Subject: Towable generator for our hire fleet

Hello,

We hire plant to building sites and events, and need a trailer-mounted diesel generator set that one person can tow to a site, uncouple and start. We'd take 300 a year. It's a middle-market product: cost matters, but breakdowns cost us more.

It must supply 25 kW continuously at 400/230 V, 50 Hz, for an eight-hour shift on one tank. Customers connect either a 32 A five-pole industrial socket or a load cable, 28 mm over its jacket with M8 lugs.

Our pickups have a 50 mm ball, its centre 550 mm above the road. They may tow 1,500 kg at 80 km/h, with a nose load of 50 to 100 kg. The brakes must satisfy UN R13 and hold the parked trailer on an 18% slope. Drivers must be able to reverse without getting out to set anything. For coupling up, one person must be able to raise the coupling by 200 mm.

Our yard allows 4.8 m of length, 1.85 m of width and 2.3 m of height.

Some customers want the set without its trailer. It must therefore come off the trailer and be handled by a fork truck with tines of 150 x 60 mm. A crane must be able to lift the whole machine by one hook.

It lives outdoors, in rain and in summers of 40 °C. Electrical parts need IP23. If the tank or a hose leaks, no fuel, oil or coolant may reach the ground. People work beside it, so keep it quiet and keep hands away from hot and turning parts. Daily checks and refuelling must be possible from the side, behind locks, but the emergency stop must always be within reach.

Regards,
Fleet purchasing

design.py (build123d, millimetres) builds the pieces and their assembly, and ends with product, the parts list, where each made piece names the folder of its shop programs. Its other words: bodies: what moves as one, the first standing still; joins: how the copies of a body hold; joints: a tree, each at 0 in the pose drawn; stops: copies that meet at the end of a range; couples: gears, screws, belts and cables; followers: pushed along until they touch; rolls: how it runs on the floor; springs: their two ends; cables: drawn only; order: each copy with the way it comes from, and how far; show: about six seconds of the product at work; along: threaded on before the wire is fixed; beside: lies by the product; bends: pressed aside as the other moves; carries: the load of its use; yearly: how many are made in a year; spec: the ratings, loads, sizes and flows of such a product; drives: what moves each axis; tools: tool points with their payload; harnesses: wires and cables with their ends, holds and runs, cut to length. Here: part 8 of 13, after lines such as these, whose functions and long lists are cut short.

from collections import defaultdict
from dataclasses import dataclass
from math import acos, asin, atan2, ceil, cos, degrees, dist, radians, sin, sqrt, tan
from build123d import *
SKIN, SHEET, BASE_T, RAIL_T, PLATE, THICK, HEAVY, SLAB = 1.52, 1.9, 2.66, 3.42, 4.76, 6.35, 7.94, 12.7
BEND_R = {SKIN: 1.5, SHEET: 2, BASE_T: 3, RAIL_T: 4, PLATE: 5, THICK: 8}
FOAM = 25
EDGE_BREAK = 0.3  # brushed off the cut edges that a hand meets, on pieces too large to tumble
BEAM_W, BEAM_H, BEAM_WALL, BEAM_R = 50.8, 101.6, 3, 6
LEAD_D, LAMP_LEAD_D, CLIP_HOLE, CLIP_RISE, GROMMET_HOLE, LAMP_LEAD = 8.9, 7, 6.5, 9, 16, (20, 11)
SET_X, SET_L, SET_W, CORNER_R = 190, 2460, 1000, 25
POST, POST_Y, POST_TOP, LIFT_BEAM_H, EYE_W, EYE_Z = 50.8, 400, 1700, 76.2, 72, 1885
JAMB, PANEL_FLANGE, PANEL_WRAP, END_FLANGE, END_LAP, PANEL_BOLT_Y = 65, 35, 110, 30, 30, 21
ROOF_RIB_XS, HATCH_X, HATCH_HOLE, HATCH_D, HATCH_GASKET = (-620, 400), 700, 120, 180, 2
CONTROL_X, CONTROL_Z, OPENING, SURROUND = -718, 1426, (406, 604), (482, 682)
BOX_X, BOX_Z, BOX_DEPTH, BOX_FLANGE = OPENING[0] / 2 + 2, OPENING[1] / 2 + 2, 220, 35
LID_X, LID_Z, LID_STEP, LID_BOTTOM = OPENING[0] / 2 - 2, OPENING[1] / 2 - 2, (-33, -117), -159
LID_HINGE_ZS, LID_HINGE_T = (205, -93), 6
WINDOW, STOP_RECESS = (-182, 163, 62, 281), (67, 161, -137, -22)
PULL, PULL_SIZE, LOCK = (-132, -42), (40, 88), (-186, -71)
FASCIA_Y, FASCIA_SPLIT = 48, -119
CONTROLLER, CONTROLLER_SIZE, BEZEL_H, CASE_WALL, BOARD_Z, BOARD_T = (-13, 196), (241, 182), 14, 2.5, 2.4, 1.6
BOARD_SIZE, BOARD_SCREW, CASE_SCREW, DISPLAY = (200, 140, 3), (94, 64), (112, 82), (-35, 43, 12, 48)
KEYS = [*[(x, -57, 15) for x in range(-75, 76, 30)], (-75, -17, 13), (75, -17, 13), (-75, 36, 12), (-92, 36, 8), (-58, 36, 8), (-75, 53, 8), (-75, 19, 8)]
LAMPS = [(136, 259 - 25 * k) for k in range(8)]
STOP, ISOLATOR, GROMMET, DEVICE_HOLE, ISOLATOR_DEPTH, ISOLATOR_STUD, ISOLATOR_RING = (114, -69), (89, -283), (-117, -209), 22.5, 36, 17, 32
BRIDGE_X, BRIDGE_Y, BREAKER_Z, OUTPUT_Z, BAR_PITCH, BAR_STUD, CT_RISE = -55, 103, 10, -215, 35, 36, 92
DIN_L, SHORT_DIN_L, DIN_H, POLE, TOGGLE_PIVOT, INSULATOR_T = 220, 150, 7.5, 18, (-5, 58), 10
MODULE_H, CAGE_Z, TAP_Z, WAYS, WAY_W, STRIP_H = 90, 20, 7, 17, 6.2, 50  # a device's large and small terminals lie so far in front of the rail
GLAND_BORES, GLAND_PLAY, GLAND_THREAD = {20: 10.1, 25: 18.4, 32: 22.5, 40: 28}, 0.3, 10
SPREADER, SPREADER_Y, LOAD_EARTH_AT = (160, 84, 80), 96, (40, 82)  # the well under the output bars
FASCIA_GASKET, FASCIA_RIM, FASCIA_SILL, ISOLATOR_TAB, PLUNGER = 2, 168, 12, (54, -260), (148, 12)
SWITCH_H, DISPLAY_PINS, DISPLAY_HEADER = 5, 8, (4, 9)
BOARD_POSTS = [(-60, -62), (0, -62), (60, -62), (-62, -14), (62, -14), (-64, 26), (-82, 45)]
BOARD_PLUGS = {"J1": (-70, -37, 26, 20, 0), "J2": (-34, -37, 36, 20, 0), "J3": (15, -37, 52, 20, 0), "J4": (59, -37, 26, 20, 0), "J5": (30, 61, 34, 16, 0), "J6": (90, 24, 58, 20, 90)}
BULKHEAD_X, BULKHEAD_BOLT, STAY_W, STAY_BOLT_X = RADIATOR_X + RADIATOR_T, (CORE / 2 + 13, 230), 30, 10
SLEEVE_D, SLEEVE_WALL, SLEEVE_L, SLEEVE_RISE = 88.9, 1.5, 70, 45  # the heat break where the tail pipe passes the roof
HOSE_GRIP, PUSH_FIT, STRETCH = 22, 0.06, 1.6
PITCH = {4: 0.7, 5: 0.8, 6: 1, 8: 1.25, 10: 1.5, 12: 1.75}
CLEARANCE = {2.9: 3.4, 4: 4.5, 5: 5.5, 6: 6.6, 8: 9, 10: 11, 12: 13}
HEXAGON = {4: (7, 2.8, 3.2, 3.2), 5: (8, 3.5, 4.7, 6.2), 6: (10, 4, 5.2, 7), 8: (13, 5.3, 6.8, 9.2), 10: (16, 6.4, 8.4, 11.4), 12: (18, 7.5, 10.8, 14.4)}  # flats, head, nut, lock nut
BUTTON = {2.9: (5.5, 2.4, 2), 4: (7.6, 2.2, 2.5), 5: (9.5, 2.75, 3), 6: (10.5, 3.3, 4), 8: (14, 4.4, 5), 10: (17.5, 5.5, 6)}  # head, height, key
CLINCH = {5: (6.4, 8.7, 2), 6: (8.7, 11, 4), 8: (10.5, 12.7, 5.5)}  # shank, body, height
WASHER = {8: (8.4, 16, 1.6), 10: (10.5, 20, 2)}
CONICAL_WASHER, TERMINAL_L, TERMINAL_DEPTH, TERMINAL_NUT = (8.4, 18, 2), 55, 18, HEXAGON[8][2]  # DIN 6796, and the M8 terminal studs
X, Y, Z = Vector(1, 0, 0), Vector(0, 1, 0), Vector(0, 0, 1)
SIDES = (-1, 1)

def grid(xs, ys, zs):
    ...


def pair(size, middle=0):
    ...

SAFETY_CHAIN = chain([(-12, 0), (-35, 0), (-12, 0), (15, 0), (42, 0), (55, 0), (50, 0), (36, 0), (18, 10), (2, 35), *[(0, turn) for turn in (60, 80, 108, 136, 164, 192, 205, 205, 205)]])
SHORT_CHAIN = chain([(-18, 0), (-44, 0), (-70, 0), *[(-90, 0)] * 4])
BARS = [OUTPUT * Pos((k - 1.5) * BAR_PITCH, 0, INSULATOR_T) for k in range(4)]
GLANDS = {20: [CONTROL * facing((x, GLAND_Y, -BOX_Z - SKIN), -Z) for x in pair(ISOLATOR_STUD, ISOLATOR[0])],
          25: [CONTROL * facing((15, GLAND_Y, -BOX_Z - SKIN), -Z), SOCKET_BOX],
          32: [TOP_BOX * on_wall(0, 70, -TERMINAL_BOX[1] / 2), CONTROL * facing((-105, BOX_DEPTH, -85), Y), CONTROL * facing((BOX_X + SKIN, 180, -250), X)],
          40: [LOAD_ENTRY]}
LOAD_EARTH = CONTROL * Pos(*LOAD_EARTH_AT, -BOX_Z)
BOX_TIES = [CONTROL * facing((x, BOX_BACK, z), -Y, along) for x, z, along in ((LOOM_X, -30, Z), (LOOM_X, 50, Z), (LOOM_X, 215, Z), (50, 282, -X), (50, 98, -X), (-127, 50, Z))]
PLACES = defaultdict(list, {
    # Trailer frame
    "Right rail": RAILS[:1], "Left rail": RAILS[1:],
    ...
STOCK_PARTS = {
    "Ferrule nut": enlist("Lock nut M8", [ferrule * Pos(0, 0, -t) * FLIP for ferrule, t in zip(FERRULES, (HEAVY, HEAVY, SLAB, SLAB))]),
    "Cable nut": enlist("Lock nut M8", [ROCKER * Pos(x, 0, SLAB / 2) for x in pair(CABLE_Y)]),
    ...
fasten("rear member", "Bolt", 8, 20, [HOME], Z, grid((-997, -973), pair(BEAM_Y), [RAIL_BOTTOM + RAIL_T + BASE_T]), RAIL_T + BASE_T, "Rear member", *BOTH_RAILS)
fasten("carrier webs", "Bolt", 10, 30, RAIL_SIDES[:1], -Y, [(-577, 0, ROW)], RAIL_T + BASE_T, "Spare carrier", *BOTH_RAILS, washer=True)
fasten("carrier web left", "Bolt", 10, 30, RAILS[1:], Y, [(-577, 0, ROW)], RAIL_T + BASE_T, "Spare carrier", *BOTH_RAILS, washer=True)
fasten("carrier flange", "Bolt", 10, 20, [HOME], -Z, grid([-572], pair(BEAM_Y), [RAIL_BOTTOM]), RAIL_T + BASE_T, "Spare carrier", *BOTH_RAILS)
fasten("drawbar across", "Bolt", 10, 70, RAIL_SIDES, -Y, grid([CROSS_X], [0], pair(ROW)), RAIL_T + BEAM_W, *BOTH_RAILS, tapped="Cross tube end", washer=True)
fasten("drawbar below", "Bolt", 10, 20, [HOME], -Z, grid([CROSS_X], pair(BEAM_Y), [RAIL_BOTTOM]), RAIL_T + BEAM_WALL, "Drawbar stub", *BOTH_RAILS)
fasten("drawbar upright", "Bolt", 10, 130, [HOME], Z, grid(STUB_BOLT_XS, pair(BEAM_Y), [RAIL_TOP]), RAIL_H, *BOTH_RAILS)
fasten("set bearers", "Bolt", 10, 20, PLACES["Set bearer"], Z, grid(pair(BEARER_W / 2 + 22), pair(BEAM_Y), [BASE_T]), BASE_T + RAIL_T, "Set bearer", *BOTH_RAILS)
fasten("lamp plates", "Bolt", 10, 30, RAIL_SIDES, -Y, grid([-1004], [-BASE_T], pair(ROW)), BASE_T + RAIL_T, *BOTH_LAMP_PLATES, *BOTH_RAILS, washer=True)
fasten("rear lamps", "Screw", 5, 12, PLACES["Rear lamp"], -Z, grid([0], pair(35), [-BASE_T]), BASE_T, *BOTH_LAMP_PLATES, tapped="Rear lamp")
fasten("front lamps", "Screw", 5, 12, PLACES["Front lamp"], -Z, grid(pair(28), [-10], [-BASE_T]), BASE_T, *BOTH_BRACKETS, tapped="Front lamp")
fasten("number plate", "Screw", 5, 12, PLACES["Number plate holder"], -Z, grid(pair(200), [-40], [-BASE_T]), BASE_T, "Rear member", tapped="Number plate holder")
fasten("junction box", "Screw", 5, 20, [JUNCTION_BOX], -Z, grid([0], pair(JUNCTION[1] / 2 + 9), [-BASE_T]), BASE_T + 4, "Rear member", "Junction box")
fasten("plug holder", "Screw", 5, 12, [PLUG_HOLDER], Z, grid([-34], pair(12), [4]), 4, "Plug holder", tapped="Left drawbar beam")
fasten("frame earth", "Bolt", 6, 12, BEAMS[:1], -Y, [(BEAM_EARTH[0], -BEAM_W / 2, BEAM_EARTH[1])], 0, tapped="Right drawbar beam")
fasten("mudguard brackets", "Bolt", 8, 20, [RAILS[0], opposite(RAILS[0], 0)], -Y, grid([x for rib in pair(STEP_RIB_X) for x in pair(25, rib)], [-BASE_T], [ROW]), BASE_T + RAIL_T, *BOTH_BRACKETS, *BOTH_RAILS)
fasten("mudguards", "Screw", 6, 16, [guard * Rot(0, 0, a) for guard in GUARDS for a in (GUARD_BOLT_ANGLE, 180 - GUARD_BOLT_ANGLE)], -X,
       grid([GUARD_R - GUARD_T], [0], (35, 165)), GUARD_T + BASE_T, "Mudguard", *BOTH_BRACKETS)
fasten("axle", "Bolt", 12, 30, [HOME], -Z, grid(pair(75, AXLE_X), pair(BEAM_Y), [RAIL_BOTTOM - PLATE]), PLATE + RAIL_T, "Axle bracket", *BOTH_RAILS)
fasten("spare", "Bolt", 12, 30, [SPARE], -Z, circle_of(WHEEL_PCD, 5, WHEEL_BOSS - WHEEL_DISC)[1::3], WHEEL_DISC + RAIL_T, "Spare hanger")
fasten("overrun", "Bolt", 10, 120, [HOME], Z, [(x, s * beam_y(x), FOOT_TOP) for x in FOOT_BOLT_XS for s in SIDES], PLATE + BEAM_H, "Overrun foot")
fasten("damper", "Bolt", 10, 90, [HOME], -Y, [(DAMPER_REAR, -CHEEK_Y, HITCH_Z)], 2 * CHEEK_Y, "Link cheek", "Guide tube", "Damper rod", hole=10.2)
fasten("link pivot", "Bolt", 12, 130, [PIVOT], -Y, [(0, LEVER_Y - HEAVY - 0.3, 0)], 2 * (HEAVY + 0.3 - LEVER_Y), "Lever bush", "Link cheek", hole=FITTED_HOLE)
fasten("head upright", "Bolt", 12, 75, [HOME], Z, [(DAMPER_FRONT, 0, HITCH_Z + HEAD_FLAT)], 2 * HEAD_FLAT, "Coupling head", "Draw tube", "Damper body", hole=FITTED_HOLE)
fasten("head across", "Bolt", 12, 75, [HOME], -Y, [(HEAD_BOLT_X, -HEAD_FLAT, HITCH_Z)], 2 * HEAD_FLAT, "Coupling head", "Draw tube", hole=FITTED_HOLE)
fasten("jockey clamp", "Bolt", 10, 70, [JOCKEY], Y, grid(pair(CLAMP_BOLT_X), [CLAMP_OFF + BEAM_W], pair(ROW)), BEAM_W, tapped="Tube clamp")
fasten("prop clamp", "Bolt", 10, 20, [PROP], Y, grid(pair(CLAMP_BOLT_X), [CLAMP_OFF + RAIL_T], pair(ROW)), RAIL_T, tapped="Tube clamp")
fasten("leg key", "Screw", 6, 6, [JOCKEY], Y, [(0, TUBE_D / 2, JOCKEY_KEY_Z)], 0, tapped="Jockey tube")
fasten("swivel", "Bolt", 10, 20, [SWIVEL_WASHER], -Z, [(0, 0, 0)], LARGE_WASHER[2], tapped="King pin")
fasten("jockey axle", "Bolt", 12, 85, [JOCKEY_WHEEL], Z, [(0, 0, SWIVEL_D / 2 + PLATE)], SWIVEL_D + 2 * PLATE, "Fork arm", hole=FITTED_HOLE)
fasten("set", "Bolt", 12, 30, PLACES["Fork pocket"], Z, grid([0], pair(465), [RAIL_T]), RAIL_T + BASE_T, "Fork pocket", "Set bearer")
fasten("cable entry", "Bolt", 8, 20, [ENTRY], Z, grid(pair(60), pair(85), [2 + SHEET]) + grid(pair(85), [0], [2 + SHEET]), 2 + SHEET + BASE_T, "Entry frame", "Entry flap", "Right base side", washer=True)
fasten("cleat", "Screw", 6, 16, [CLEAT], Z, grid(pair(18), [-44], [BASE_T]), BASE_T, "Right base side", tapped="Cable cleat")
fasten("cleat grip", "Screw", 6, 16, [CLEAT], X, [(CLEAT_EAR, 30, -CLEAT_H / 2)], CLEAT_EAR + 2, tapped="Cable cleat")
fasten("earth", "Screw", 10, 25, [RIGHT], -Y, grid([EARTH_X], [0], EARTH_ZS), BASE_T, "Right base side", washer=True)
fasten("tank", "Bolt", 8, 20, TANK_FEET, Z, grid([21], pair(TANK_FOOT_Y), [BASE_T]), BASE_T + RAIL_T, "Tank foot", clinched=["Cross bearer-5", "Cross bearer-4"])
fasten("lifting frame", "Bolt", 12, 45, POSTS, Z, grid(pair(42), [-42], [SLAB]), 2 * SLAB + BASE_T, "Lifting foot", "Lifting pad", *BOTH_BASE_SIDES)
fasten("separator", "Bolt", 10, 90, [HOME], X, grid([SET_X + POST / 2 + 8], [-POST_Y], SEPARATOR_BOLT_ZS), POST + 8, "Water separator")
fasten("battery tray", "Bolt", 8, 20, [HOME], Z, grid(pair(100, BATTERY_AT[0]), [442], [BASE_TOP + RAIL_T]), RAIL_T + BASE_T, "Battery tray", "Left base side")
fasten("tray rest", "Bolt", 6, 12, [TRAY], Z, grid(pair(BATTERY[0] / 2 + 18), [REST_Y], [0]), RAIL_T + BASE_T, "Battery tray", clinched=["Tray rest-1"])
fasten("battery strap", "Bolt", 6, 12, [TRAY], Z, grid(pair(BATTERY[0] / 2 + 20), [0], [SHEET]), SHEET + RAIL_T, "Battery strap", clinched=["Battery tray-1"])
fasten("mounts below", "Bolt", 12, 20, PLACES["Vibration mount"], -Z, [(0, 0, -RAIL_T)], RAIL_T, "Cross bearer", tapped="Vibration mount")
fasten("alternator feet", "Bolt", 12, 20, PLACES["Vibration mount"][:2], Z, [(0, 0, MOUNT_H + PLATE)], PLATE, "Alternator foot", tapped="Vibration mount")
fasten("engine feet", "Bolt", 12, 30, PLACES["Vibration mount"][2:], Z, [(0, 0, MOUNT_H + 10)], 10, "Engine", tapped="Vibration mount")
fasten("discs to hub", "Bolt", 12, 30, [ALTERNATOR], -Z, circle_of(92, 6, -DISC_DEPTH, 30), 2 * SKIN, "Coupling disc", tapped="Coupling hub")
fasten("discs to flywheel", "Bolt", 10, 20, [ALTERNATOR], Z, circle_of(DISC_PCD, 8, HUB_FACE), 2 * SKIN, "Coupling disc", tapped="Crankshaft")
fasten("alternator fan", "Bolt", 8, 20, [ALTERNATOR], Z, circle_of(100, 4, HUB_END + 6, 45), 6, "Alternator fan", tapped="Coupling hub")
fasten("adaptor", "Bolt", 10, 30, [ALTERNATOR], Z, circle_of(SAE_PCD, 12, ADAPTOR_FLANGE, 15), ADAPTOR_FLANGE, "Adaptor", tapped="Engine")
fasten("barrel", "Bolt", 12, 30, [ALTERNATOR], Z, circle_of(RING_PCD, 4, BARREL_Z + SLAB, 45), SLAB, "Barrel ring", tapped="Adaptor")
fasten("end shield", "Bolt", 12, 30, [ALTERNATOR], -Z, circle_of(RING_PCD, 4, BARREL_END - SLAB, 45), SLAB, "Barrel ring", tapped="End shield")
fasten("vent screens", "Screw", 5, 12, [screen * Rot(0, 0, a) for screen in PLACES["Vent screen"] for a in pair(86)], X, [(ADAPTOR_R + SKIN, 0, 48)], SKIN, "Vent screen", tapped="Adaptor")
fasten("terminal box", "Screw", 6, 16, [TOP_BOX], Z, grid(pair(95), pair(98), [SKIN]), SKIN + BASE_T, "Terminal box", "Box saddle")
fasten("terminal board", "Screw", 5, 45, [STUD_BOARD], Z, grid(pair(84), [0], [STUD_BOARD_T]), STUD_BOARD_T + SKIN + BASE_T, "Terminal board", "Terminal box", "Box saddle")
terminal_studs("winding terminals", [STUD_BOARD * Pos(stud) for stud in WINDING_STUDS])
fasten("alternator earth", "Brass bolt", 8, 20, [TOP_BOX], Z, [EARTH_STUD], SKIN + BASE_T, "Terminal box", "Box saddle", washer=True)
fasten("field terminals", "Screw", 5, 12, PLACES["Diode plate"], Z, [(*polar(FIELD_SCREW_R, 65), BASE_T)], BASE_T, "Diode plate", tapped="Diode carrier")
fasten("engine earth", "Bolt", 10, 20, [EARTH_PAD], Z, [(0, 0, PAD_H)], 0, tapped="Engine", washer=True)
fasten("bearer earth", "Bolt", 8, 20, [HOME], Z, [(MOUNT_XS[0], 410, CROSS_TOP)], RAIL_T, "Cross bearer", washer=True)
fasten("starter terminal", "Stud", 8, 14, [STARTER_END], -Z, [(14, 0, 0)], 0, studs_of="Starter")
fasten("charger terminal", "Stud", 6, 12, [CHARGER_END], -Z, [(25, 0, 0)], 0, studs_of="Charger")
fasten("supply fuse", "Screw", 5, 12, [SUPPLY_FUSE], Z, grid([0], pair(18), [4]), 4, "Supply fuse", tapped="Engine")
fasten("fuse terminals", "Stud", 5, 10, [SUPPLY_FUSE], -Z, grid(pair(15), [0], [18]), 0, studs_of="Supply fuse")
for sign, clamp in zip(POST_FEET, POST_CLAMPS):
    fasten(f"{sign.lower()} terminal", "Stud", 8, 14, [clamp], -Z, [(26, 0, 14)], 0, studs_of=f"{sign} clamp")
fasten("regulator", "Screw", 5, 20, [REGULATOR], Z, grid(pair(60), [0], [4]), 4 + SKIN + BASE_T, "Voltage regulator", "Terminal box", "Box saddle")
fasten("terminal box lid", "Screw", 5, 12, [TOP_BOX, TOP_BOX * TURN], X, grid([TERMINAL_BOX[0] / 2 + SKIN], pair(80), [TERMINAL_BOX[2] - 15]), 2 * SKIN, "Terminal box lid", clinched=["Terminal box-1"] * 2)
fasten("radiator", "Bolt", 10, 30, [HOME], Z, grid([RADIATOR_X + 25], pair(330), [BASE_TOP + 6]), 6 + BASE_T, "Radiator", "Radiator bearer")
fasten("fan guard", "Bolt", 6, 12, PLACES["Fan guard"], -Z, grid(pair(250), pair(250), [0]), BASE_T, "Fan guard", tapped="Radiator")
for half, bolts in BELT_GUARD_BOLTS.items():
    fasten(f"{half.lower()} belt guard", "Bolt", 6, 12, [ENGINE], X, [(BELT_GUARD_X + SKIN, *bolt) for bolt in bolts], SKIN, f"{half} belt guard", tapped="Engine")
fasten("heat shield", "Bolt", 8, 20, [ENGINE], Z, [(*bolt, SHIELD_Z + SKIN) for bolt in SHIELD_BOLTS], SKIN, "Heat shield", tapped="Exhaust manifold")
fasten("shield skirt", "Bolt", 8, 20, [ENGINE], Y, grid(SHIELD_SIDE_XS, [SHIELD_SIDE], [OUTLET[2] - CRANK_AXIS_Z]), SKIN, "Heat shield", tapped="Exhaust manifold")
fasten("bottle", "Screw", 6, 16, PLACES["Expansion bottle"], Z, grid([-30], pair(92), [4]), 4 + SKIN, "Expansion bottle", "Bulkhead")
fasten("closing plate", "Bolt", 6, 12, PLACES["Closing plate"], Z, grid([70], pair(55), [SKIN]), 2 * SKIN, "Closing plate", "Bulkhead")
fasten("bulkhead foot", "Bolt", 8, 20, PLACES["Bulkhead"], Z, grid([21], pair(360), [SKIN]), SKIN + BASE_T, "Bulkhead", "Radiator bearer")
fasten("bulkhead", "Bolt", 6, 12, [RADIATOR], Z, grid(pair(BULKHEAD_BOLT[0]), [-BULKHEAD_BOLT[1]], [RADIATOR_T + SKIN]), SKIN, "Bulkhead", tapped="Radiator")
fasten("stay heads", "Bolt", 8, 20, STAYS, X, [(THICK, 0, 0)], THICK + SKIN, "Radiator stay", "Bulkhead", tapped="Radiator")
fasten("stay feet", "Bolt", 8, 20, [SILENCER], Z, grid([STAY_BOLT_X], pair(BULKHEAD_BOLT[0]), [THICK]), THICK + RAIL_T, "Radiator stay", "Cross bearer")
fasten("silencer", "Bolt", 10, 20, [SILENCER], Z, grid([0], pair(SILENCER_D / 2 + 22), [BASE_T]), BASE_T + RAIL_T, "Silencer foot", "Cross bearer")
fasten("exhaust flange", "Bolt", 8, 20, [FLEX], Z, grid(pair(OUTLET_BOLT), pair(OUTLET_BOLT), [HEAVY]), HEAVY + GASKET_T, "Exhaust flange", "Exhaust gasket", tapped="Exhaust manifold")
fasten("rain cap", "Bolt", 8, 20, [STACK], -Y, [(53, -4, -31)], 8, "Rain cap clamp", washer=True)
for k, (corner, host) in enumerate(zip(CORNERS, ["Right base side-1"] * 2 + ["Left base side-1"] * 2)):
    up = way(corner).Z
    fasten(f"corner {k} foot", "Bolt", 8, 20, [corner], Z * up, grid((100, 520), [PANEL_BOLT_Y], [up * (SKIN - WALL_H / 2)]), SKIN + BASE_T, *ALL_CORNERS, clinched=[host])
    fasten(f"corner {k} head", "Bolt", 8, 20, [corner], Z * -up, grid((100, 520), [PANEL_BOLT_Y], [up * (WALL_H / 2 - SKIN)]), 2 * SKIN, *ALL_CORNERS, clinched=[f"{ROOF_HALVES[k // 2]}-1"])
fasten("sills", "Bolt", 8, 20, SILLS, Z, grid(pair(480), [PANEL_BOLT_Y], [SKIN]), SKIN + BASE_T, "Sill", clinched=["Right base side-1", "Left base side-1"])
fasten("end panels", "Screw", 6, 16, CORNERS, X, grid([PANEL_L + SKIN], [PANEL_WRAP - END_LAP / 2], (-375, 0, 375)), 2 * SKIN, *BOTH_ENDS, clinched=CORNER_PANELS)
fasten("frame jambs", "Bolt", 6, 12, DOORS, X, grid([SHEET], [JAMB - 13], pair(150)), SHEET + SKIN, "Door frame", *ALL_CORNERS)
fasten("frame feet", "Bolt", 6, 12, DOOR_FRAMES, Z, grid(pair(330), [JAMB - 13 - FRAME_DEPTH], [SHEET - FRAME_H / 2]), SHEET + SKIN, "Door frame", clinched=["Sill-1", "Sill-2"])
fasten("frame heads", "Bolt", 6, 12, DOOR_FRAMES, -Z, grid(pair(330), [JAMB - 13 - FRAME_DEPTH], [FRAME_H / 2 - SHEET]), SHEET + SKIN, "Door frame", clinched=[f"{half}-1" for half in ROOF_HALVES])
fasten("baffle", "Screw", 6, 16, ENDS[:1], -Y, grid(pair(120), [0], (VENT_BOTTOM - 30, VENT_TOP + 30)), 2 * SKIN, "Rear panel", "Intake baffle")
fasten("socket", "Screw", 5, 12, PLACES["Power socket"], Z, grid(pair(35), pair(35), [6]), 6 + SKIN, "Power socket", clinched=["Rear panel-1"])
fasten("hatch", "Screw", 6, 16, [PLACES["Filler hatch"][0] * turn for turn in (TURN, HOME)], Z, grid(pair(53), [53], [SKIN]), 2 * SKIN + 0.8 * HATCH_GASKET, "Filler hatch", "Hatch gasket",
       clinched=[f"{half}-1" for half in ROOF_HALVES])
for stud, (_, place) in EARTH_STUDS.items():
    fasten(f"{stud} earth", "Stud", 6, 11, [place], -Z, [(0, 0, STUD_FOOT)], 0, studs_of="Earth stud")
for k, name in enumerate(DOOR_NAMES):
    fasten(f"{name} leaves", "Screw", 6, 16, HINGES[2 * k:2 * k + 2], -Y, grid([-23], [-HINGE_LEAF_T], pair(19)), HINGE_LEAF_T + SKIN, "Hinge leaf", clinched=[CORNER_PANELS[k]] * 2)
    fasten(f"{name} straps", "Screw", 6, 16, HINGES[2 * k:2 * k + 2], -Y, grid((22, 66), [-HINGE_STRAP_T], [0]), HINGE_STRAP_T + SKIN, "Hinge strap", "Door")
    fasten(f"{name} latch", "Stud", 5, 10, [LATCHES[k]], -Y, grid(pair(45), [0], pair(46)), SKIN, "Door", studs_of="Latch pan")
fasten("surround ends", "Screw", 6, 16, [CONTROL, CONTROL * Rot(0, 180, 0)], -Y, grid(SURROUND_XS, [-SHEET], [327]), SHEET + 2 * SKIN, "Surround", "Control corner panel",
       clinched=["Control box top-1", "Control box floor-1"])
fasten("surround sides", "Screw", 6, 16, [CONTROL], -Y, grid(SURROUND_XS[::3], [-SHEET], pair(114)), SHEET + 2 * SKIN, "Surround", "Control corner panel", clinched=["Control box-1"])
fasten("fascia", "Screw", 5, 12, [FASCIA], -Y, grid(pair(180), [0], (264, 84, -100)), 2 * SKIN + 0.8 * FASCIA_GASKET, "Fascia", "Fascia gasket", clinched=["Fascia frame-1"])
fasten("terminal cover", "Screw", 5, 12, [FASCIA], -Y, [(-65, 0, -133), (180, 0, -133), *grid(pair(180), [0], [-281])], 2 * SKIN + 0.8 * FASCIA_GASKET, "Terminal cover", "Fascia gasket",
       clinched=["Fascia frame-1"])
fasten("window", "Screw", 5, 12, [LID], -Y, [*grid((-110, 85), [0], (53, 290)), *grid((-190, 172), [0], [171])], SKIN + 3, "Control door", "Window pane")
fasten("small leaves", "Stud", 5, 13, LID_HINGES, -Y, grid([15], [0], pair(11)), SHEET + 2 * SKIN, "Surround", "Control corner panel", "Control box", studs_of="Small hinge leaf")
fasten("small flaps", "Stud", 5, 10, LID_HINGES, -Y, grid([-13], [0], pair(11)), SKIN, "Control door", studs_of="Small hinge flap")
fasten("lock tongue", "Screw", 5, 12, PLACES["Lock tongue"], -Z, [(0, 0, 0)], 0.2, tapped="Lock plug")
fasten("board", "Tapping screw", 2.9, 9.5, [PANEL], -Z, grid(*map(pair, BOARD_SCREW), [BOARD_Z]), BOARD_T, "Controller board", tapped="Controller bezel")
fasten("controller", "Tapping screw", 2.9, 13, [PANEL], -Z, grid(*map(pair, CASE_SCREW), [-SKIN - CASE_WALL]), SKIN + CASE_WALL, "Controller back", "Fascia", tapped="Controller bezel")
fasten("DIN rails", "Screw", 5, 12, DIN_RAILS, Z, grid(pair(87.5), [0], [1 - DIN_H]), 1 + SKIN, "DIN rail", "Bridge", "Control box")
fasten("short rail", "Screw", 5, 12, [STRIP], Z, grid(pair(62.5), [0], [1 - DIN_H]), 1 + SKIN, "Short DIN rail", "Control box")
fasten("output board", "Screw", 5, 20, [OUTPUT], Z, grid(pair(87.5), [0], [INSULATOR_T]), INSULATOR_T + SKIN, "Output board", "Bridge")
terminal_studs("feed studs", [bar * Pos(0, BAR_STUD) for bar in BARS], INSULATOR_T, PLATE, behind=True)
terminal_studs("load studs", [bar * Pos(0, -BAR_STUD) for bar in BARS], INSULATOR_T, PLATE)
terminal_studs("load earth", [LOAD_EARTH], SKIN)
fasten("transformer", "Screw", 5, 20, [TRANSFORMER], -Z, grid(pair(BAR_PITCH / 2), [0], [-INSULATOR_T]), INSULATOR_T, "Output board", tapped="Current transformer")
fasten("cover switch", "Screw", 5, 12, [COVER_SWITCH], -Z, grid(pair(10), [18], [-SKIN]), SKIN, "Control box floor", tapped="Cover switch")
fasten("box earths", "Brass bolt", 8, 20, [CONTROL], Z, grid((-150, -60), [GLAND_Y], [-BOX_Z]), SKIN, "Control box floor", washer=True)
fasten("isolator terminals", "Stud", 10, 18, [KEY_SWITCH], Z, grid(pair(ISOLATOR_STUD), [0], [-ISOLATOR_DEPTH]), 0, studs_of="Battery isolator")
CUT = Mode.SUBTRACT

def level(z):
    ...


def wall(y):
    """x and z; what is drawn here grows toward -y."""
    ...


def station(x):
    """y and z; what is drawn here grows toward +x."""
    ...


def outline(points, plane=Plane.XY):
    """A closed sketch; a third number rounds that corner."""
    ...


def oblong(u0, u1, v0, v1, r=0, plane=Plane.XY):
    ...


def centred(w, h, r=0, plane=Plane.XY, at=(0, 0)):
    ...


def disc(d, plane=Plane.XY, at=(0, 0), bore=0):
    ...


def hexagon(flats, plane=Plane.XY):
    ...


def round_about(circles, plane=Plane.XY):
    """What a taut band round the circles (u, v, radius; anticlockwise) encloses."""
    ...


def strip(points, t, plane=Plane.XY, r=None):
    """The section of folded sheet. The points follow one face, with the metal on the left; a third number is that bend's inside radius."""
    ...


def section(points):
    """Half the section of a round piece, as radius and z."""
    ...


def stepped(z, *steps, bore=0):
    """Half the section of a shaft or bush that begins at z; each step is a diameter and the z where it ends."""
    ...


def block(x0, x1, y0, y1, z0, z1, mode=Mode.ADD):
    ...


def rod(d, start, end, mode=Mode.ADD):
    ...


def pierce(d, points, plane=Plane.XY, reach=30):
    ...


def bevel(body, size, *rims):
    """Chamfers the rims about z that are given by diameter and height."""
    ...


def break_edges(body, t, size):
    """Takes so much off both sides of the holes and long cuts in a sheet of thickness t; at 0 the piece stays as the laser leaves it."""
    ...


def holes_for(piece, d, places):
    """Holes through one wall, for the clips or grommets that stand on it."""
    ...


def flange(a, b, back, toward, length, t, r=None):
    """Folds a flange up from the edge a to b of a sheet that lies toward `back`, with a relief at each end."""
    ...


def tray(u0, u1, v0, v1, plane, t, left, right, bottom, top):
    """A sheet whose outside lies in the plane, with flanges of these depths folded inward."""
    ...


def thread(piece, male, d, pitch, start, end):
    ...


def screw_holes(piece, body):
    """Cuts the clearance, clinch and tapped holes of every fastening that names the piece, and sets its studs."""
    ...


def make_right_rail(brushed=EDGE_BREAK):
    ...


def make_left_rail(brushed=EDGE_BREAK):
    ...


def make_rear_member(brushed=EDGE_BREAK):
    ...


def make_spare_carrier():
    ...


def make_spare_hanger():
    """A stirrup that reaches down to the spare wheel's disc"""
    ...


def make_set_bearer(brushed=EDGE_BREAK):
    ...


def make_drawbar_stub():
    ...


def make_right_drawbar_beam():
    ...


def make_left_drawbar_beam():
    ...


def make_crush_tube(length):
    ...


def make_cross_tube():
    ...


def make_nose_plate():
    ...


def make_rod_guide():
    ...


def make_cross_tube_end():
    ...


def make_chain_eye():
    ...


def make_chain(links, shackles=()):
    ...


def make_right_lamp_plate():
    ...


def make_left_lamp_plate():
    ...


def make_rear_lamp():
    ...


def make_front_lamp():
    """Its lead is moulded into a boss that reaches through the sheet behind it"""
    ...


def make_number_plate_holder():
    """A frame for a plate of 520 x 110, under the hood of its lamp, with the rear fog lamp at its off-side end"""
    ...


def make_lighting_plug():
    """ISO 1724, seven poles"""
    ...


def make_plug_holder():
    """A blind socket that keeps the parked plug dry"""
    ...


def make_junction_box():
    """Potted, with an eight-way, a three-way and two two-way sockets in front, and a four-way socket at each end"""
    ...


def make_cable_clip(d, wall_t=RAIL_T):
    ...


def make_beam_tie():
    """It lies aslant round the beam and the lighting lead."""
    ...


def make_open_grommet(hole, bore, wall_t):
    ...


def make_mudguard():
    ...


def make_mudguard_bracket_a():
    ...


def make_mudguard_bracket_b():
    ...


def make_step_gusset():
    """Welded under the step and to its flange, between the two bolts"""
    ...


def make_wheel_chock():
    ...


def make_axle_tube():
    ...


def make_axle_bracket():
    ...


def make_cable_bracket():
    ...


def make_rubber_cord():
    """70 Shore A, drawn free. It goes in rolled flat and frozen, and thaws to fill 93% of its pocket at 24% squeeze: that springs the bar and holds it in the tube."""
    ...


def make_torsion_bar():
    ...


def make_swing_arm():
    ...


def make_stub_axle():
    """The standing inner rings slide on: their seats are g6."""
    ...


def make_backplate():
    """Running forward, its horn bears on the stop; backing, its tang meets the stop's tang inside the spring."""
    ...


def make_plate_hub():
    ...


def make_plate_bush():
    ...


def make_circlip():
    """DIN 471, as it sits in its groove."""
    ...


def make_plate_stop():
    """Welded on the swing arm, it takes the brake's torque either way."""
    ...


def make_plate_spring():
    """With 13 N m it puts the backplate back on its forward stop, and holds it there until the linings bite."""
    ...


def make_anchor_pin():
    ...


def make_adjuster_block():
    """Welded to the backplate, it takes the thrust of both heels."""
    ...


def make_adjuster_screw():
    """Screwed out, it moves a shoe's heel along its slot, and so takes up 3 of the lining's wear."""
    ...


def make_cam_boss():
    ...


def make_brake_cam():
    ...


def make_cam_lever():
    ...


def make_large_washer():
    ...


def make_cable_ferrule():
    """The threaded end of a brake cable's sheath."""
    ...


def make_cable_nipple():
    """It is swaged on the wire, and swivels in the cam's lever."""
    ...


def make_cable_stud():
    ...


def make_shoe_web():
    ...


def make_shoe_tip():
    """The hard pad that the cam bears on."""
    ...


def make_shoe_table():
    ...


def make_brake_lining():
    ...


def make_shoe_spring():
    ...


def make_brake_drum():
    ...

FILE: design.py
def make_roof_lining():
    half = SET_W / 2 - JAMB - 4
    with BuildPart() as p:
        extrude(oblong(40 - SET_L / 2, BULKHEAD_X + 40 - SET_X, -half, half), FOAM)
        extrude([centred(SLAB + FOAM, EYE_W + FOAM), disc(HATCH_D, at=(HATCH_X, 0)), *[centred(42, 2 * half - 60, at=(x, 0)) for x in ROOF_RIB_XS]], FOAM, mode=CUT)
    return p.part


def make_filler_hatch():
    """The radiator is filled through it"""
    with BuildPart() as p:
        extrude(disc(HATCH_D), SKIN)
        screw_holes("Filler hatch", p)
    return p.part


def make_hatch_gasket():
    with BuildPart() as p:
        extrude(disc(HATCH_D, bore=HATCH_HOLE), HATCH_GASKET)
        screw_holes("Hatch gasket", p)
    return p.part


def make_stack_collar():
    r = (SLEEVE_D - STRETCH) / 2
    with BuildPart() as p:
        revolve(section([(r + 13, 0), (r + 29, 0), (r + 29, 3), (r + 16, 3), (r + 3, 22), (r + 3, 30), (r, 30), (r, 21)]), Axis.Z)
    return p.part


def make_eye_gasket():
    with BuildPart() as p:
        extrude(centred(SLAB + 36, EYE_W + 36, 8), 3)
        extrude(centred(SLAB - STRETCH, EYE_W - STRETCH), 3, mode=CUT)
    return p.part


# ================================================================ control panel


def make_surround(brushed=EDGE_BREAK):
    with BuildPart() as p:
        extrude(centred(*SURROUND, 14, wall(0)), SHEET)
        extrude(oblong(*pair(OPENING[0] / 2), -BOX_Z, OPENING[1] / 2, 2, wall(0)), SHEET, mode=CUT)  # level with the ledge, which drains over it
        break_edges(p, SHEET, brushed)
        screw_holes("Surround", p)
    return p.part


def make_control_box():
    back, edge = BOX_DEPTH - SKIN, BOX_X + BOX_FLANGE
    with BuildPart() as p:
        extrude(strip([(-edge, SKIN), (-BOX_X, SKIN), (-BOX_X, back), (BOX_X, back), (BOX_X, SKIN), (edge, SKIN)], SKIN), BOX_Z, both=True)
        block(-BOX_X - 5, -BOX_X + 1, 19 - SHEET, 24, *pair(30, LOCK[1]), CUT)  # the lock's tongue turns into this slot
        holes_for("Control box", 32 + GLAND_PLAY, GLANDS[32][1:])
        holes_for("Control box", CLIP_HOLE, BOX_TIES)
        screw_holes("Control box", p)
    return p.part


def box_end_blank():
    bend = BOX_Z + SKIN + BEND_R[SKIN]
    with BuildPart() as p:
        extrude(strip([(SKIN, bend + 2), (SKIN, BOX_Z), (BOX_DEPTH + 3, BOX_Z)], SKIN, station(0)), BOX_X + 5, both=True)
        extrude(oblong(*pair(BOX_X + BOX_FLANGE), bend + 2, BOX_Z + BOX_FLANGE, 3, wall(2 * SKIN)), SKIN)
    return p.part


def make_control_box_top():
    with BuildPart() as p:
        add(box_end_blank())
        screw_holes("Control box top", p)
    return p.part


def make_control_box_floor():
    with BuildPart() as p:
        add(box_end_blank())
        for d, places in ((20 + GLAND_PLAY, GLANDS[20]), (25 + GLAND_PLAY, GLANDS[25]), (CLEARANCE[8], [LOAD_EARTH])):
            holes_for("Control box floor", d, places)
        extrude(centred(SPREADER[0] - 8, SPREADER[1] - 8, 6, level(BOX_Z), (-BRIDGE_X, SPREADER_Y)), SKIN, mode=CUT)
        screw_holes("Control box floor", p)
    return p.part


def make_spreader_box():
    """The gland in its bottom grips the load cable, whose cores fan out from there to the studs"""
    length, width, depth = SPREADER
    with BuildPart() as p:
        tray(*pair(length / 2), *pair(width / 2), Plane.XY, SKIN, *[depth] * 4)
        pierce(40 + GLAND_PLAY, [(0, 0)])
    return p.part


def fascia_openings():
    """One behind the fascia and one behind the terminal cover, with a fixed corner for the isolator and the cover's switch."""
    (x, z), rim, sill, top = ISOLATOR_TAB, FASCIA_RIM, BOX_Z - FASCIA_SILL, FASCIA_SPLIT - 26
    extrude([oblong(-rim, rim, FASCIA_SPLIT + 14, sill, 4, wall(5)), outline([(-rim, -sill, 4), (x, -sill, 4), (x, z, 4), (rim, z, 4), (rim, top, 4), (-rim, top, 4)], wall(5))], 10, mode=CUT)
    pierce(8, [(PLUNGER[0], PLUNGER[1] - BOX_Z)], wall(0))


def make_fascia_frame():
    """Seam-welded into the box all round; its sill keeps out the rain that falls on the ledge."""
    with BuildPart() as p:
        extrude(strip([(-BOX_X, 20), (-BOX_X, 0), (BOX_X, 0), (BOX_X, 20)], SKIN), BOX_Z, both=True)
        fascia_openings()
        pierce(DEVICE_HOLE, [ISOLATOR], wall(0))
        screw_holes("Fascia frame", p)
    return p.part


def make_fascia_gasket():
    """Fascia and terminal cover squeeze it by a fifth"""
    with BuildPart() as p:
        extrude(oblong(-LID_X, LID_X, 0.5 - BOX_Z, LID_Z, 3, wall(0)), FASCIA_GASKET)
        fascia_openings()
        pierce(ISOLATOR_RING + 0.5, [ISOLATOR], wall(0))
        screw_holes("Fascia gasket", p)
    return p.part


def make_fascia():
    face = wall(SKIN)
    with BuildPart() as p:
        extrude(oblong(-LID_X, LID_X, FASCIA_SPLIT + 0.5, LID_Z, 3, face), SKIN)
        extrude([centred(206, 146, 3, face, CONTROLLER), centred(12 * POLE + 1, 46, 0, face, (BRIDGE_X, BREAKER_Z))], SKIN, mode=CUT)
        pierce(10.1, LAMPS, face)
        pierce(DEVICE_HOLE, [STOP], face)
        screw_holes("Fascia", p)
    return p.part


def make_terminal_cover():
    face = wall(SKIN)
    with BuildPart() as p:
        extrude(oblong(-LID_X, LID_X, -LID_Z, FASCIA_SPLIT - 0.5, 3, face), SKIN)
        pierce(40, [GROMMET], face)
        extrude(round_about([(ISOLATOR[0], z, ISOLATOR_RING / 2 + 1) for z in (ISOLATOR[1], -BOX_Z)], face), SKIN, mode=CUT)  # it comes off over the isolator, whose key pulls out
        screw_holes("Terminal cover", p)
    return p.part


def make_stop_pocket():
    """Its rim meets the back of the shut door; its floor slopes to shed rain."""
    (left, right, low, top), depth, floor = STOP_RECESS, FASCIA_Y + SHEET - SKIN, STOP[1] - 42
    reach = SKIN + BEND_R[SKIN]
    with BuildPart() as p:
        extrude(strip([(1 - depth, low - SKIN), (0, floor), (0, top + SKIN), (-depth, top + SKIN)], SKIN, station(left - SKIN + reach)), right - left + 2 * (SKIN - reach))
        for x, back in ((left - SKIN, X), (right + SKIN, -X)):
            flange((x, 0, floor + reach), (x, 0, top + SKIN - reach), back, -Y, depth, SKIN)
        pierce(DEVICE_HOLE, [STOP], wall(0), 5)
    return p.part


def make_blanking_plate():
    with BuildPart() as p:
        extrude(centred(88, 46, 2), BASE_T)
    return p.part


def make_bridge():
    half, foot, height = DIN_L / 2 + 5, 20, BOX_DEPTH - 2 * SKIN - BRIDGE_Y
    with BuildPart() as p:
        extrude(strip([(-half - foot, height), (-half, height), (-half, 0), (half, 0), (half, height), (half + foot, height)], SKIN), 17, both=True)
        screw_holes("Bridge", p)
    return p.part


def make_control_door(brushed=EDGE_BREAK):
    (step_x, step_z), depth, g = LID_STEP, 15, SKIN + BEND_R[SKIN]
    with BuildPart() as p:
        extrude(outline([(-LID_X, step_z), (step_x, step_z), (step_x, LID_BOTTOM), (LID_X, LID_BOTTOM), (LID_X, LID_Z), (-LID_X, LID_Z)], wall(SKIN)), SKIN)
        flange((g - LID_X, 0, LID_Z), (LID_X - g, 0, LID_Z), -Z, Y, depth, SKIN)
        flange((-LID_X, 0, step_z), (-LID_X, 0, LID_Z - g), X, Y, depth, SKIN)
        flange((LID_X, 0, LID_BOTTOM + g), (LID_X, 0, LID_Z - g), -X, Y, depth, SKIN)
        flange((step_x, 0, LID_BOTTOM), (LID_X - g, 0, LID_BOTTOM), Z, Y, depth, SKIN)
        extrude([oblong(*WINDOW, 12, wall(SKIN)), oblong(*STOP_RECESS, 1, wall(SKIN)), centred(PULL_SIZE[0] - 8, PULL_SIZE[1] - 8, 1, wall(SKIN), PULL)], SKIN, mode=CUT)
        break_edges(p, SKIN, brushed)
        pierce(16.2, [LOCK], wall(0), 5)
        screw_holes("Control door", p)
    return p.part


def make_window_pane():
    left, right, low, top = WINDOW
    with BuildPart() as p:
        extrude(oblong(left - 15, right + 16, low - 16, top + 15, 4, wall(3)), 3)
        screw_holes("Window pane", p)
    return p.part


def make_door_pull():
    width, height = PULL_SIZE[0] - 8.2, PULL_SIZE[1] - 8.2
    with BuildPart() as p:
        extrude(centred(*PULL_SIZE, 3), 2.5)
        extrude(centred(width, height, 2), -16)
        for s in SIDES:
            extrude(outline([(s * width / 2, -SKIN), (s * (width / 2 + 0.6), -SKIN), (s * width / 2, -SKIN - 4)], wall(0)), 12, both=True)  # barb
        extrude(centred(width - 3, height - 3, 1, level(2.5)), -17, mode=CUT)
    return p.part


def small_hinge_blank(side):
    with BuildPart() as p:
        extrude(oblong(side * 0.5, side * 20, -21, 21, 2, wall(0)), LID_HINGE_T)
        rod(11.6, (0, -LID_HINGE_T, -22), (0, -LID_HINGE_T, 22), CUT)
        for low, high in ((-21, -10.2), (10.2, 21)) if side > 0 else ((-10, 10),):
            rod(11, (0, -LID_HINGE_T, low), (0, -LID_HINGE_T, high))
            block(0, side * 8, -LID_HINGE_T, -1, low, high)
    return p.part


def make_small_hinge_leaf():
    with BuildPart() as p:
        add(small_hinge_blank(1))
        rod(4, (0, -LID_HINGE_T, -21), (0, -LID_HINGE_T, 21))
        screw_holes("Small hinge leaf", p)
    return p.part


def make_small_hinge_flap():
    with BuildPart() as p:
        add(small_hinge_blank(-1))
        pierce(4.2, [(0, -LID_HINGE_T)])
        screw_holes("Small hinge flap", p)
    return p.part


def make_lock_body():
    with BuildPart() as p:
        revolve(section([(5.1, -18.8), (8, -18.8), (8, 0), (11.5, 0), (11.5, 3.5, 2.5), (5.1, 3.5)]), Axis.Z)
        thread("Lock body", True, 16, 1.5, (0, 0, 0), (0, 0, -18))
    return p.part


def make_lock_plug():
    with BuildPart() as p:
        revolve(stepped(-19, (10, 3)), Axis.Z)
        extrude(centred(7, 7, 0, level(-19)), 0.2 - BASE_T)
        block(-0.8, 0.8, -3.5, 3.5, -5, 3, CUT)
        screw_holes("Lock plug", p)
    return p.part


def make_lock_tongue():
    with BuildPart() as p:
        extrude(oblong(-28, 8, -8, 8, 5), BASE_T)
        extrude(centred(7.1, 7.1), BASE_T, mode=CUT)
    return p.part


def make_panel_nut(d):
    with BuildPart() as p:
        extrude(hexagon(d + 4), 5)
        extrude(disc(d), 5, mode=CUT)
        thread(f"Panel nut M{d}", False, d, 1.5, (0, 0, 0), (0, 0, 5))
    return p.part


def make_controller_bezel():
    (width, height), ceiling = CONTROLLER_SIZE, BEZEL_H - CASE_WALL
    with BuildPart() as p:
        extrude(centred(width, height, 12), BEZEL_H)
        fillet(p.edges().group_by(Axis.Z)[-1], 4)
        extrude(centred(width - 2 * CASE_WALL, height - 2 * CASE_WALL, 12 - CASE_WALL), ceiling, mode=CUT)
        for screws, z in ((CASE_SCREW, 0), (BOARD_SCREW, BOARD_Z + BOARD_T)):
            for x, y, _ in grid(*map(pair, screws), [0]):
                rod(7, (x, y, z), (x, y, ceiling + 0.5))
        extrude(oblong(*DISPLAY, 2, level(ceiling)), CASE_WALL, mode=CUT)
        extrude(oblong(55, 89, *DISPLAY[2:], 2, level(BEZEL_H)), -0.8, mode=CUT)  # pocket for the lamps' legend card
        for x, y, d in KEYS:
            pierce(d + 0.6, [(x, y)], level(BEZEL_H), CASE_WALL)
        screw_holes("Controller bezel", p)
    return p.part


def make_controller_back():
    width, height, depth = 211, 151, 14
    with BuildPart() as p:
        extrude(centred(CONTROLLER_SIZE[0] - 4, CONTROLLER_SIZE[1] - 5, 8), -CASE_WALL)
        extrude(centred(width, height, 6), -depth)
        extrude(centred(width - 2 * CASE_WALL, height - 2 * CASE_WALL, 3.5), CASE_WALL - depth, mode=CUT)
        extrude([Pos(x, y) * Rot(0, 0, turn) * centred(long, wide, 2) for x, y, long, wide, turn in BOARD_PLUGS.values()], -depth, mode=CUT)
        extrude([disc(6, level(CASE_WALL - depth), post) for post in BOARD_POSTS], depth - CASE_WALL + SKIN + BOARD_Z)  # they back the board under the keys
        screw_holes("Controller back", p)
    return p.part


def make_controller_board():
    with BuildPart() as p:
        extrude(centred(*BOARD_SIZE), BOARD_T)
        screw_holes("Controller board", p)
    return p.part


def make_keypad():
    drop = BEZEL_H - CASE_WALL - BOARD_Z - BOARD_T
    with BuildPart() as p:
        extrude(outline([(-86, -68), (86, -68), (86, -6), (-50, -6), (-50, 60), (-86, 60), (-86, 46), (-99, 46), (-99, 26), (-86, 26)]), -2)
        for x, y, d in KEYS:
            extrude(disc(d, at=(x, y)), CASE_WALL + 1.5)
        extrude([disc(4, at=key[:2]) for key in KEYS], SWITCH_H + 0.2 - drop)  # these press the switches
        extrude([disc(5, at=foot) for foot in BOARD_POSTS], -drop)  # these stand on the board
    return p.part


def make_display():
    left, right, low, top = DISPLAY
    with BuildPart() as p:
        extrude(oblong(left - 7, right + 7, low - 6, top + 6), -5)
        extrude(centred(2.54 * DISPLAY_PINS, 2.5, at=DISPLAY_HEADER), BOARD_Z + BOARD_T + CASE_WALL - BEZEL_H)  # its pin header
    return p.part


def make_signal_lamp():
    with BuildPart() as p:
        revolve(section([(0, -28), (5, -28), (5, -SKIN - 4), (5.5, -SKIN), (5, -SKIN), (5, 0), (7.5, 0), (7.5, 2), (5, 2), (5, 6, 3.5), (0, 6)]), Axis.Z)
    return p.part


def make_stop_switch():
    with BuildPart() as p:
        revolve(stepped(-45, (22, 0), (30, 12)), Axis.Z)
        rod(12.2, (0, 0, -12), (0, 0, 12), CUT)
        extrude([centred(0.8, 6.3, 0, level(-45), (x, 0)) for x in pair(5)], -9)  # the break contact's tabs
        thread("Stop switch", True, 22, 1.5, (0, 0, 0), (0, 0, -45))
    return p.part


def make_cover_switch():
    """The terminal cover holds its plunger in; taken off, it breaks the stop loop"""
    with BuildPart() as p:
        extrude(oblong(-16, 16, 8, 38, 3), 16)
        rod(7, (0, 0, PLUNGER[1]), (0, 8, PLUNGER[1]))
        extrude([centred(0.8, 6.3, 0, level(16), (x, 31)) for x in pair(5)], 9)
        screw_holes("Cover switch", p)
    return p.part


def make_stop_button():
    with BuildPart() as p:
        revolve(section([(0, -5), (6, -5), (6, 17), (25, 17), (25, 29, 6), (0, 33)]), Axis.Z)
    return p.part


def make_battery_isolator():
    with BuildPart() as p:
        extrude(centred(62, 36, 10, level(-SKIN)), SKIN - ISOLATOR_DEPTH)
        rod(22, (0, 0, -SKIN), (0, 0, 8))
        rod(12.2, (0, 0, -12), (0, 0, 8), CUT)
        thread("Battery isolator", True, 22, 1.5, (0, 0, 8), (0, 0, -SKIN))
        screw_holes("Battery isolator", p)
    return p.part


def make_isolator_ring():
    with BuildPart() as p:
        extrude(disc(ISOLATOR_RING, bore=22), 8)
        thread("Isolator ring", False, 22, 1.5, (0, 0, 0), (0, 0, 8))
    return p.part


def make_isolator_key():
    with BuildPart() as p:
        revolve(stepped(-11.8, (12, 10)), Axis.Z)
        extrude(round_about([(0, 0, 11), (30, 0, 5)], level(8.2)), 14)
    return p.part


def make_grommet():
    with BuildPart() as p:
        revolve(section([(0, -1), (15, -1), (15, -SKIN - 3), (20, -SKIN - 3), (20.8, -SKIN), (20, -SKIN), (20, 0), (26, 0), (26, 4, 3), (17, 4, 2), (15, 0), (0, 0)]), Axis.Z)
    return p.part


def make_grommet_cup():
    """Welded behind the terminal cover, it blanks the hole under the grommet, so that nothing live is reached without a tool"""
    outside, inside, depth = 50, 44, 4
    with BuildPart() as p:
        revolve(section([(0, depth), (inside / 2, depth), (inside / 2, 0), (outside / 2, 0), (outside / 2, depth + 2), (0, depth + 2)]), Axis.Z)
        bevel(p, 0.5, (outside, depth + 2))
    return p.part


def make_din_rail(name, length):
    """EN 60715, 35 x 7.5."""
    with BuildPart() as p:
        extrude(strip([(-17.5, -1), (-13.5, -1), (-13.5, -DIN_H), (13.5, -DIN_H), (13.5, -1), (17.5, -1)], 1, station(0), 0.3), length / 2, both=True)
        screw_holes(name, p)
    return p.part


def module_blank(poles, pitch=POLE, height=MODULE_H, shoulder=44, nose=62):
    """A device to DIN 43880, with its foot for the 35 mm rail, and a large and a small terminal at each end of a pole."""
    half = [(17.65, 0), (17.65, -1.2), (16.5, -1.2), (17.65, -5), (height / 2, -5), (height / 2, shoulder), (22.5, shoulder), (22.5, nose)]
    xs, mouths = [(k - (poles - 1) / 2) * pitch for k in range(poles)], [(0.6 * pitch, 5.5, CAGE_Z), *[(5, 4, TAP_Z)] * (pitch == POLE)]
    with BuildPart() as p:
        extrude(outline([(s * y, z) for s in (1, -1) for y, z in half[::s]], station(0)), poles * pitch / 2 - 0.1, both=True)
        extrude([centred(w, h, 0, wall(y), (x, z)) for x in xs for y in pair(height / 2) for w, h, z in mouths], 10, both=True, mode=CUT)
        extrude([disc(min(0.6 * pitch, 7), level(nose), (x, y)) for x in xs for y in pair(height / 2 - 8)], shoulder - nose - 6, mode=CUT)  # the driver reaches the screws here
    return p.part


def make_fuse_holder(poles):
    with BuildPart() as p:
        add(module_blank(poles))
        extrude([centred(POLE - 4, 38, 1, level(62), ((k - (poles - 1) / 2) * POLE, 0)) for k in range(poles)], 3)  # the carriers tip out
    return p.part


def make_main_breaker():
    y, z = TOGGLE_PIVOT
    with BuildPart() as p:
        add(module_blank(4))
        rod(14.4, (-32.2, y, z), (32.2, y, z), CUT)
    return p.part


def make_breaker_toggle():
    with BuildPart() as p:
        rod(14, (-32, 0, 0), (32, 0, 0))
        extrude(centred(64, 5, 1), 18)
    return p.part


def make_switch_module(poles):
    with BuildPart() as p:
        add(module_blank(poles))
        extrude(centred(poles * POLE - 10, 5, 1, Plane(Pos(0, *TOGGLE_PIVOT) * Rot(-30, 0, 0))), 18)
    return p.part


def output_board_outline():
    return outline([(-100, -50, 4), (100, -50, 4), (100, 50, 4), (72, CT_RISE + 12, 4), (-38, CT_RISE + 12, 4), (-100, 50, 4)])


def make_output_board():
    with BuildPart() as p:
        extrude(output_board_outline(), INSULATOR_T)
        pierce(CLEARANCE[8], grid([(k - 1.5) * BAR_PITCH for k in range(len(BARS))], pair(BAR_STUD), [0]))
        screw_holes("Output board", p)
    return p.part


def make_current_transformer():
    with BuildPart() as p:
        extrude(centred(3 * BAR_PITCH, 32, 4, wall(0), (0, 16)), 10, both=True)
        pierce(14, [(k * BAR_PITCH, 13) for k in (-1, 0, 1)], wall(0))
        screw_holes("Current transformer", p)
    return p.part


def make_output_bar():
    with BuildPart() as p:
        extrude(centred(19, 2 * BAR_STUD + 22, 3), PLATE)
        pierce(CLEARANCE[8], [(0, y) for y in pair(BAR_STUD)])
    return p.part


def make_cable_gland(d):
    """The seal grips the cable under the dome."""
    r, bore = d / 2, GLAND_BORES[d]
    with BuildPart() as p:
        revolve(section([(0, -GLAND_THREAD), (r, -GLAND_THREAD), (r, 8), (r + 1.5, 8), (r + 1.5, r + 16, 4), (0, r + 16)]), Axis.Z)
        for z, height in ((0, 5), (10, 10)):
            extrude(hexagon(d + 4, level(z)), height)
        pierce(bore, [(0, 0)], reach=40)
        thread(f"Cable gland M{d}", True, d, 1.5, (0, 0, 0), (0, 0, -GLAND_THREAD))
    return p.part


# ================================================================ standard fasteners


def make_bolt(d, length):
    with BuildPart() as p:
        extrude(hexagon(HEXAGON[d][0]), HEXAGON[d][1])
        extrude(disc(d), -length)
    return p.part


def make_screw(d, length):
    head, height, key = BUTTON[d]
    with BuildPart() as p:
        revolve(section([(0, -length), (d / 2, -length), (d / 2, 0), (head / 2, 0), (head / 2, 0.45 * height, 0.4 * height), (0.27 * head, height), (0, height)]), Axis.Z)
        extrude(hexagon(key, level(height)), -0.6 * height, mode=CUT)
    return p.part


def make_nut(d, flats, height, collar=0):
    with BuildPart() as p:
        extrude(hexagon(flats), height)
        extrude(disc(0.85 * flats), max(collar, height))
        pierce(d, [(0, 0)])
    return p.part


def make_lock_nut(d):
    return make_nut(d, HEXAGON[d][0], *HEXAGON[d][2:])


def make_clinch_nut(d):
    shank, body, height = CLINCH[d]
    with BuildPart() as p:
        revolve(stepped(-0.9, (shank, 0), (body, height), bore=d), Axis.Z)
        if d > 6:
            thread(f"Clinch nut M{d}", False, d, PITCH[d], (0, 0, height), (0, 0, -0.9))
    return p.part


def make_washer(d):
    bore, outside, t = WASHER[d]
    with BuildPart() as p:
        extrude(disc(outside, bore=bore), t)
    return p.part


def make_conical_washer():
    bore, outside, t = CONICAL_WASHER
    with BuildPart() as p:
        extrude(disc(outside, bore=bore), t)
    return p.part


def make_terminal_stud():
    with BuildPart() as p:
        extrude(disc(8), -TERMINAL_L)
    return p.part

def placed(name, piece):
    return [place * piece for place in PLACES[name]]


if __name__ == "__main__":
    assembly = Compound(children=[
        *placed("Right rail", make_right_rail()),  # Right rail
        *placed("Left rail", make_left_rail()),  # Left rail
        *placed("Rear member", make_rear_member()),  # Rear member
        *placed("Spare carrier", make_spare_carrier()),  # Spare carrier
        *placed("Spare hanger", make_spare_hanger()),  # Spare hanger
        *placed("Set bearer", make_set_bearer()),  # Set bearer
        *placed("Drawbar stub", make_drawbar_stub()),  # Drawbar stub
        *placed("Right drawbar beam", make_right_drawbar_beam()),  # Right drawbar beam
        *placed("Left drawbar beam", make_left_drawbar_beam()),  # Left drawbar beam
        *placed("Crush tube", make_crush_tube(BEAM_W)),  # Crush tube
        *placed("Long crush tube", make_crush_tube(BEAM_H)),  # Long crush tube
        *placed("Cross tube", make_cross_tube()),  # Cross tube
        *placed("Cross tube end", make_cross_tube_end()),  # Cross tube end
        *placed("Nose plate", make_nose_plate()),  # Nose plate
        *placed("Rod guide", make_rod_guide()),  # Rod guide
        *placed("Chain eye", make_chain_eye()),  # Chain eye
        *placed("Safety chain", make_chain(SAFETY_CHAIN[:-1], SAFETY_CHAIN[-1:])),  # Safety chain
        *placed("Short chain", make_chain(SHORT_CHAIN)),  # Short chain
        *placed("Right lamp plate", make_right_lamp_plate()),  # Right lamp plate
        *placed("Left lamp plate", make_left_lamp_plate()),  # Left lamp plate
        *placed("Rear lamp", make_rear_lamp()),  # Rear lamp
        *placed("Front lamp", make_front_lamp()),  # Front lamp
        *placed("Number plate holder", make_number_plate_holder()),  # Number plate holder
        *placed("Lighting plug", make_lighting_plug()),  # Lighting plug
        *placed("Plug holder", make_plug_holder()),  # Plug holder
        *placed("Junction box", make_junction_box()),  # Junction box
        *placed("Lead clip", make_cable_clip(LEAD_D)),  # Lead clip
        *placed("Lamp lead clip", make_cable_clip(LAMP_LEAD_D, BASE_T)),  # Lamp lead clip
        *placed("Beam tie", make_beam_tie()),  # Beam tie
        *placed("Frame grommet", make_open_grommet(GROMMET_HOLE, 11, RAIL_T)),  # Frame grommet
        *placed("Mudguard", make_mudguard()),  # Mudguard
        *placed("Mudguard bracket A", make_mudguard_bracket_a()),  # Mudguard bracket A
        *placed("Mudguard bracket B", make_mudguard_bracket_b()),  # Mudguard bracket B
        *placed("Step gusset", make_step_gusset()),  # Step gusset
        *placed("Wheel chock", make_wheel_chock()),  # Wheel chock
        *placed("Axle tube", make_axle_tube()),  # Axle tube
        *placed("Axle bracket", make_axle_bracket()),  # Axle bracket
        *placed("Cable bracket", make_cable_bracket()),  # Cable bracket
        *placed("Cable ferrule", make_cable_ferrule()),  # Cable ferrule
        *placed("Cable nipple", make_cable_nipple()),  # Cable nipple
        *placed("Cable stud", make_cable_stud()),  # Cable stud
        *placed("Rubber cord", make_rubber_cord()),  # Rubber cord
        *placed("Torsion bar", make_torsion_bar()),  # Torsion bar
        *placed("Swing arm", make_swing_arm()),  # Swing arm
        *placed("Stub axle", make_stub_axle()),  # Stub axle
        *placed("Backplate", make_backplate()),  # Backplate
        *placed("Plate hub", make_plate_hub()),  # Plate hub
        *placed("Plate bush", make_plate_bush()),  # Plate bush
        *placed("Circlip", make_circlip()),  # Circlip
        *placed("Plate stop", make_plate_stop()),  # Plate stop
        *placed("Plate spring", make_plate_spring()),  # Plate spring
        *placed("Anchor pin", make_anchor_pin()),  # Anchor pin
        *placed("Adjuster block", make_adjuster_block()),  # Adjuster block
        *placed("Adjuster screw", make_adjuster_screw()),  # Adjuster screw
        *placed("Cam boss", make_cam_boss()),  # Cam boss
        *placed("Brake cam", make_brake_cam()),  # Brake cam
        *placed("Cam lever", make_cam_lever()),  # Cam lever
        *placed("Large washer", make_large_washer()),  # Large washer
        *placed("Shoe web", make_shoe_web()),  # Shoe web
        *placed("Shoe tip", make_shoe_tip()),  # Shoe tip
        *placed("Shoe table", make_shoe_table()),  # Shoe table
        *placed("Brake lining", make_brake_lining()),  # Brake lining
        *placed("Shoe spring", make_shoe_spring()),  # Shoe spring
        *placed("Brake drum", make_brake_drum()),  # Brake drum
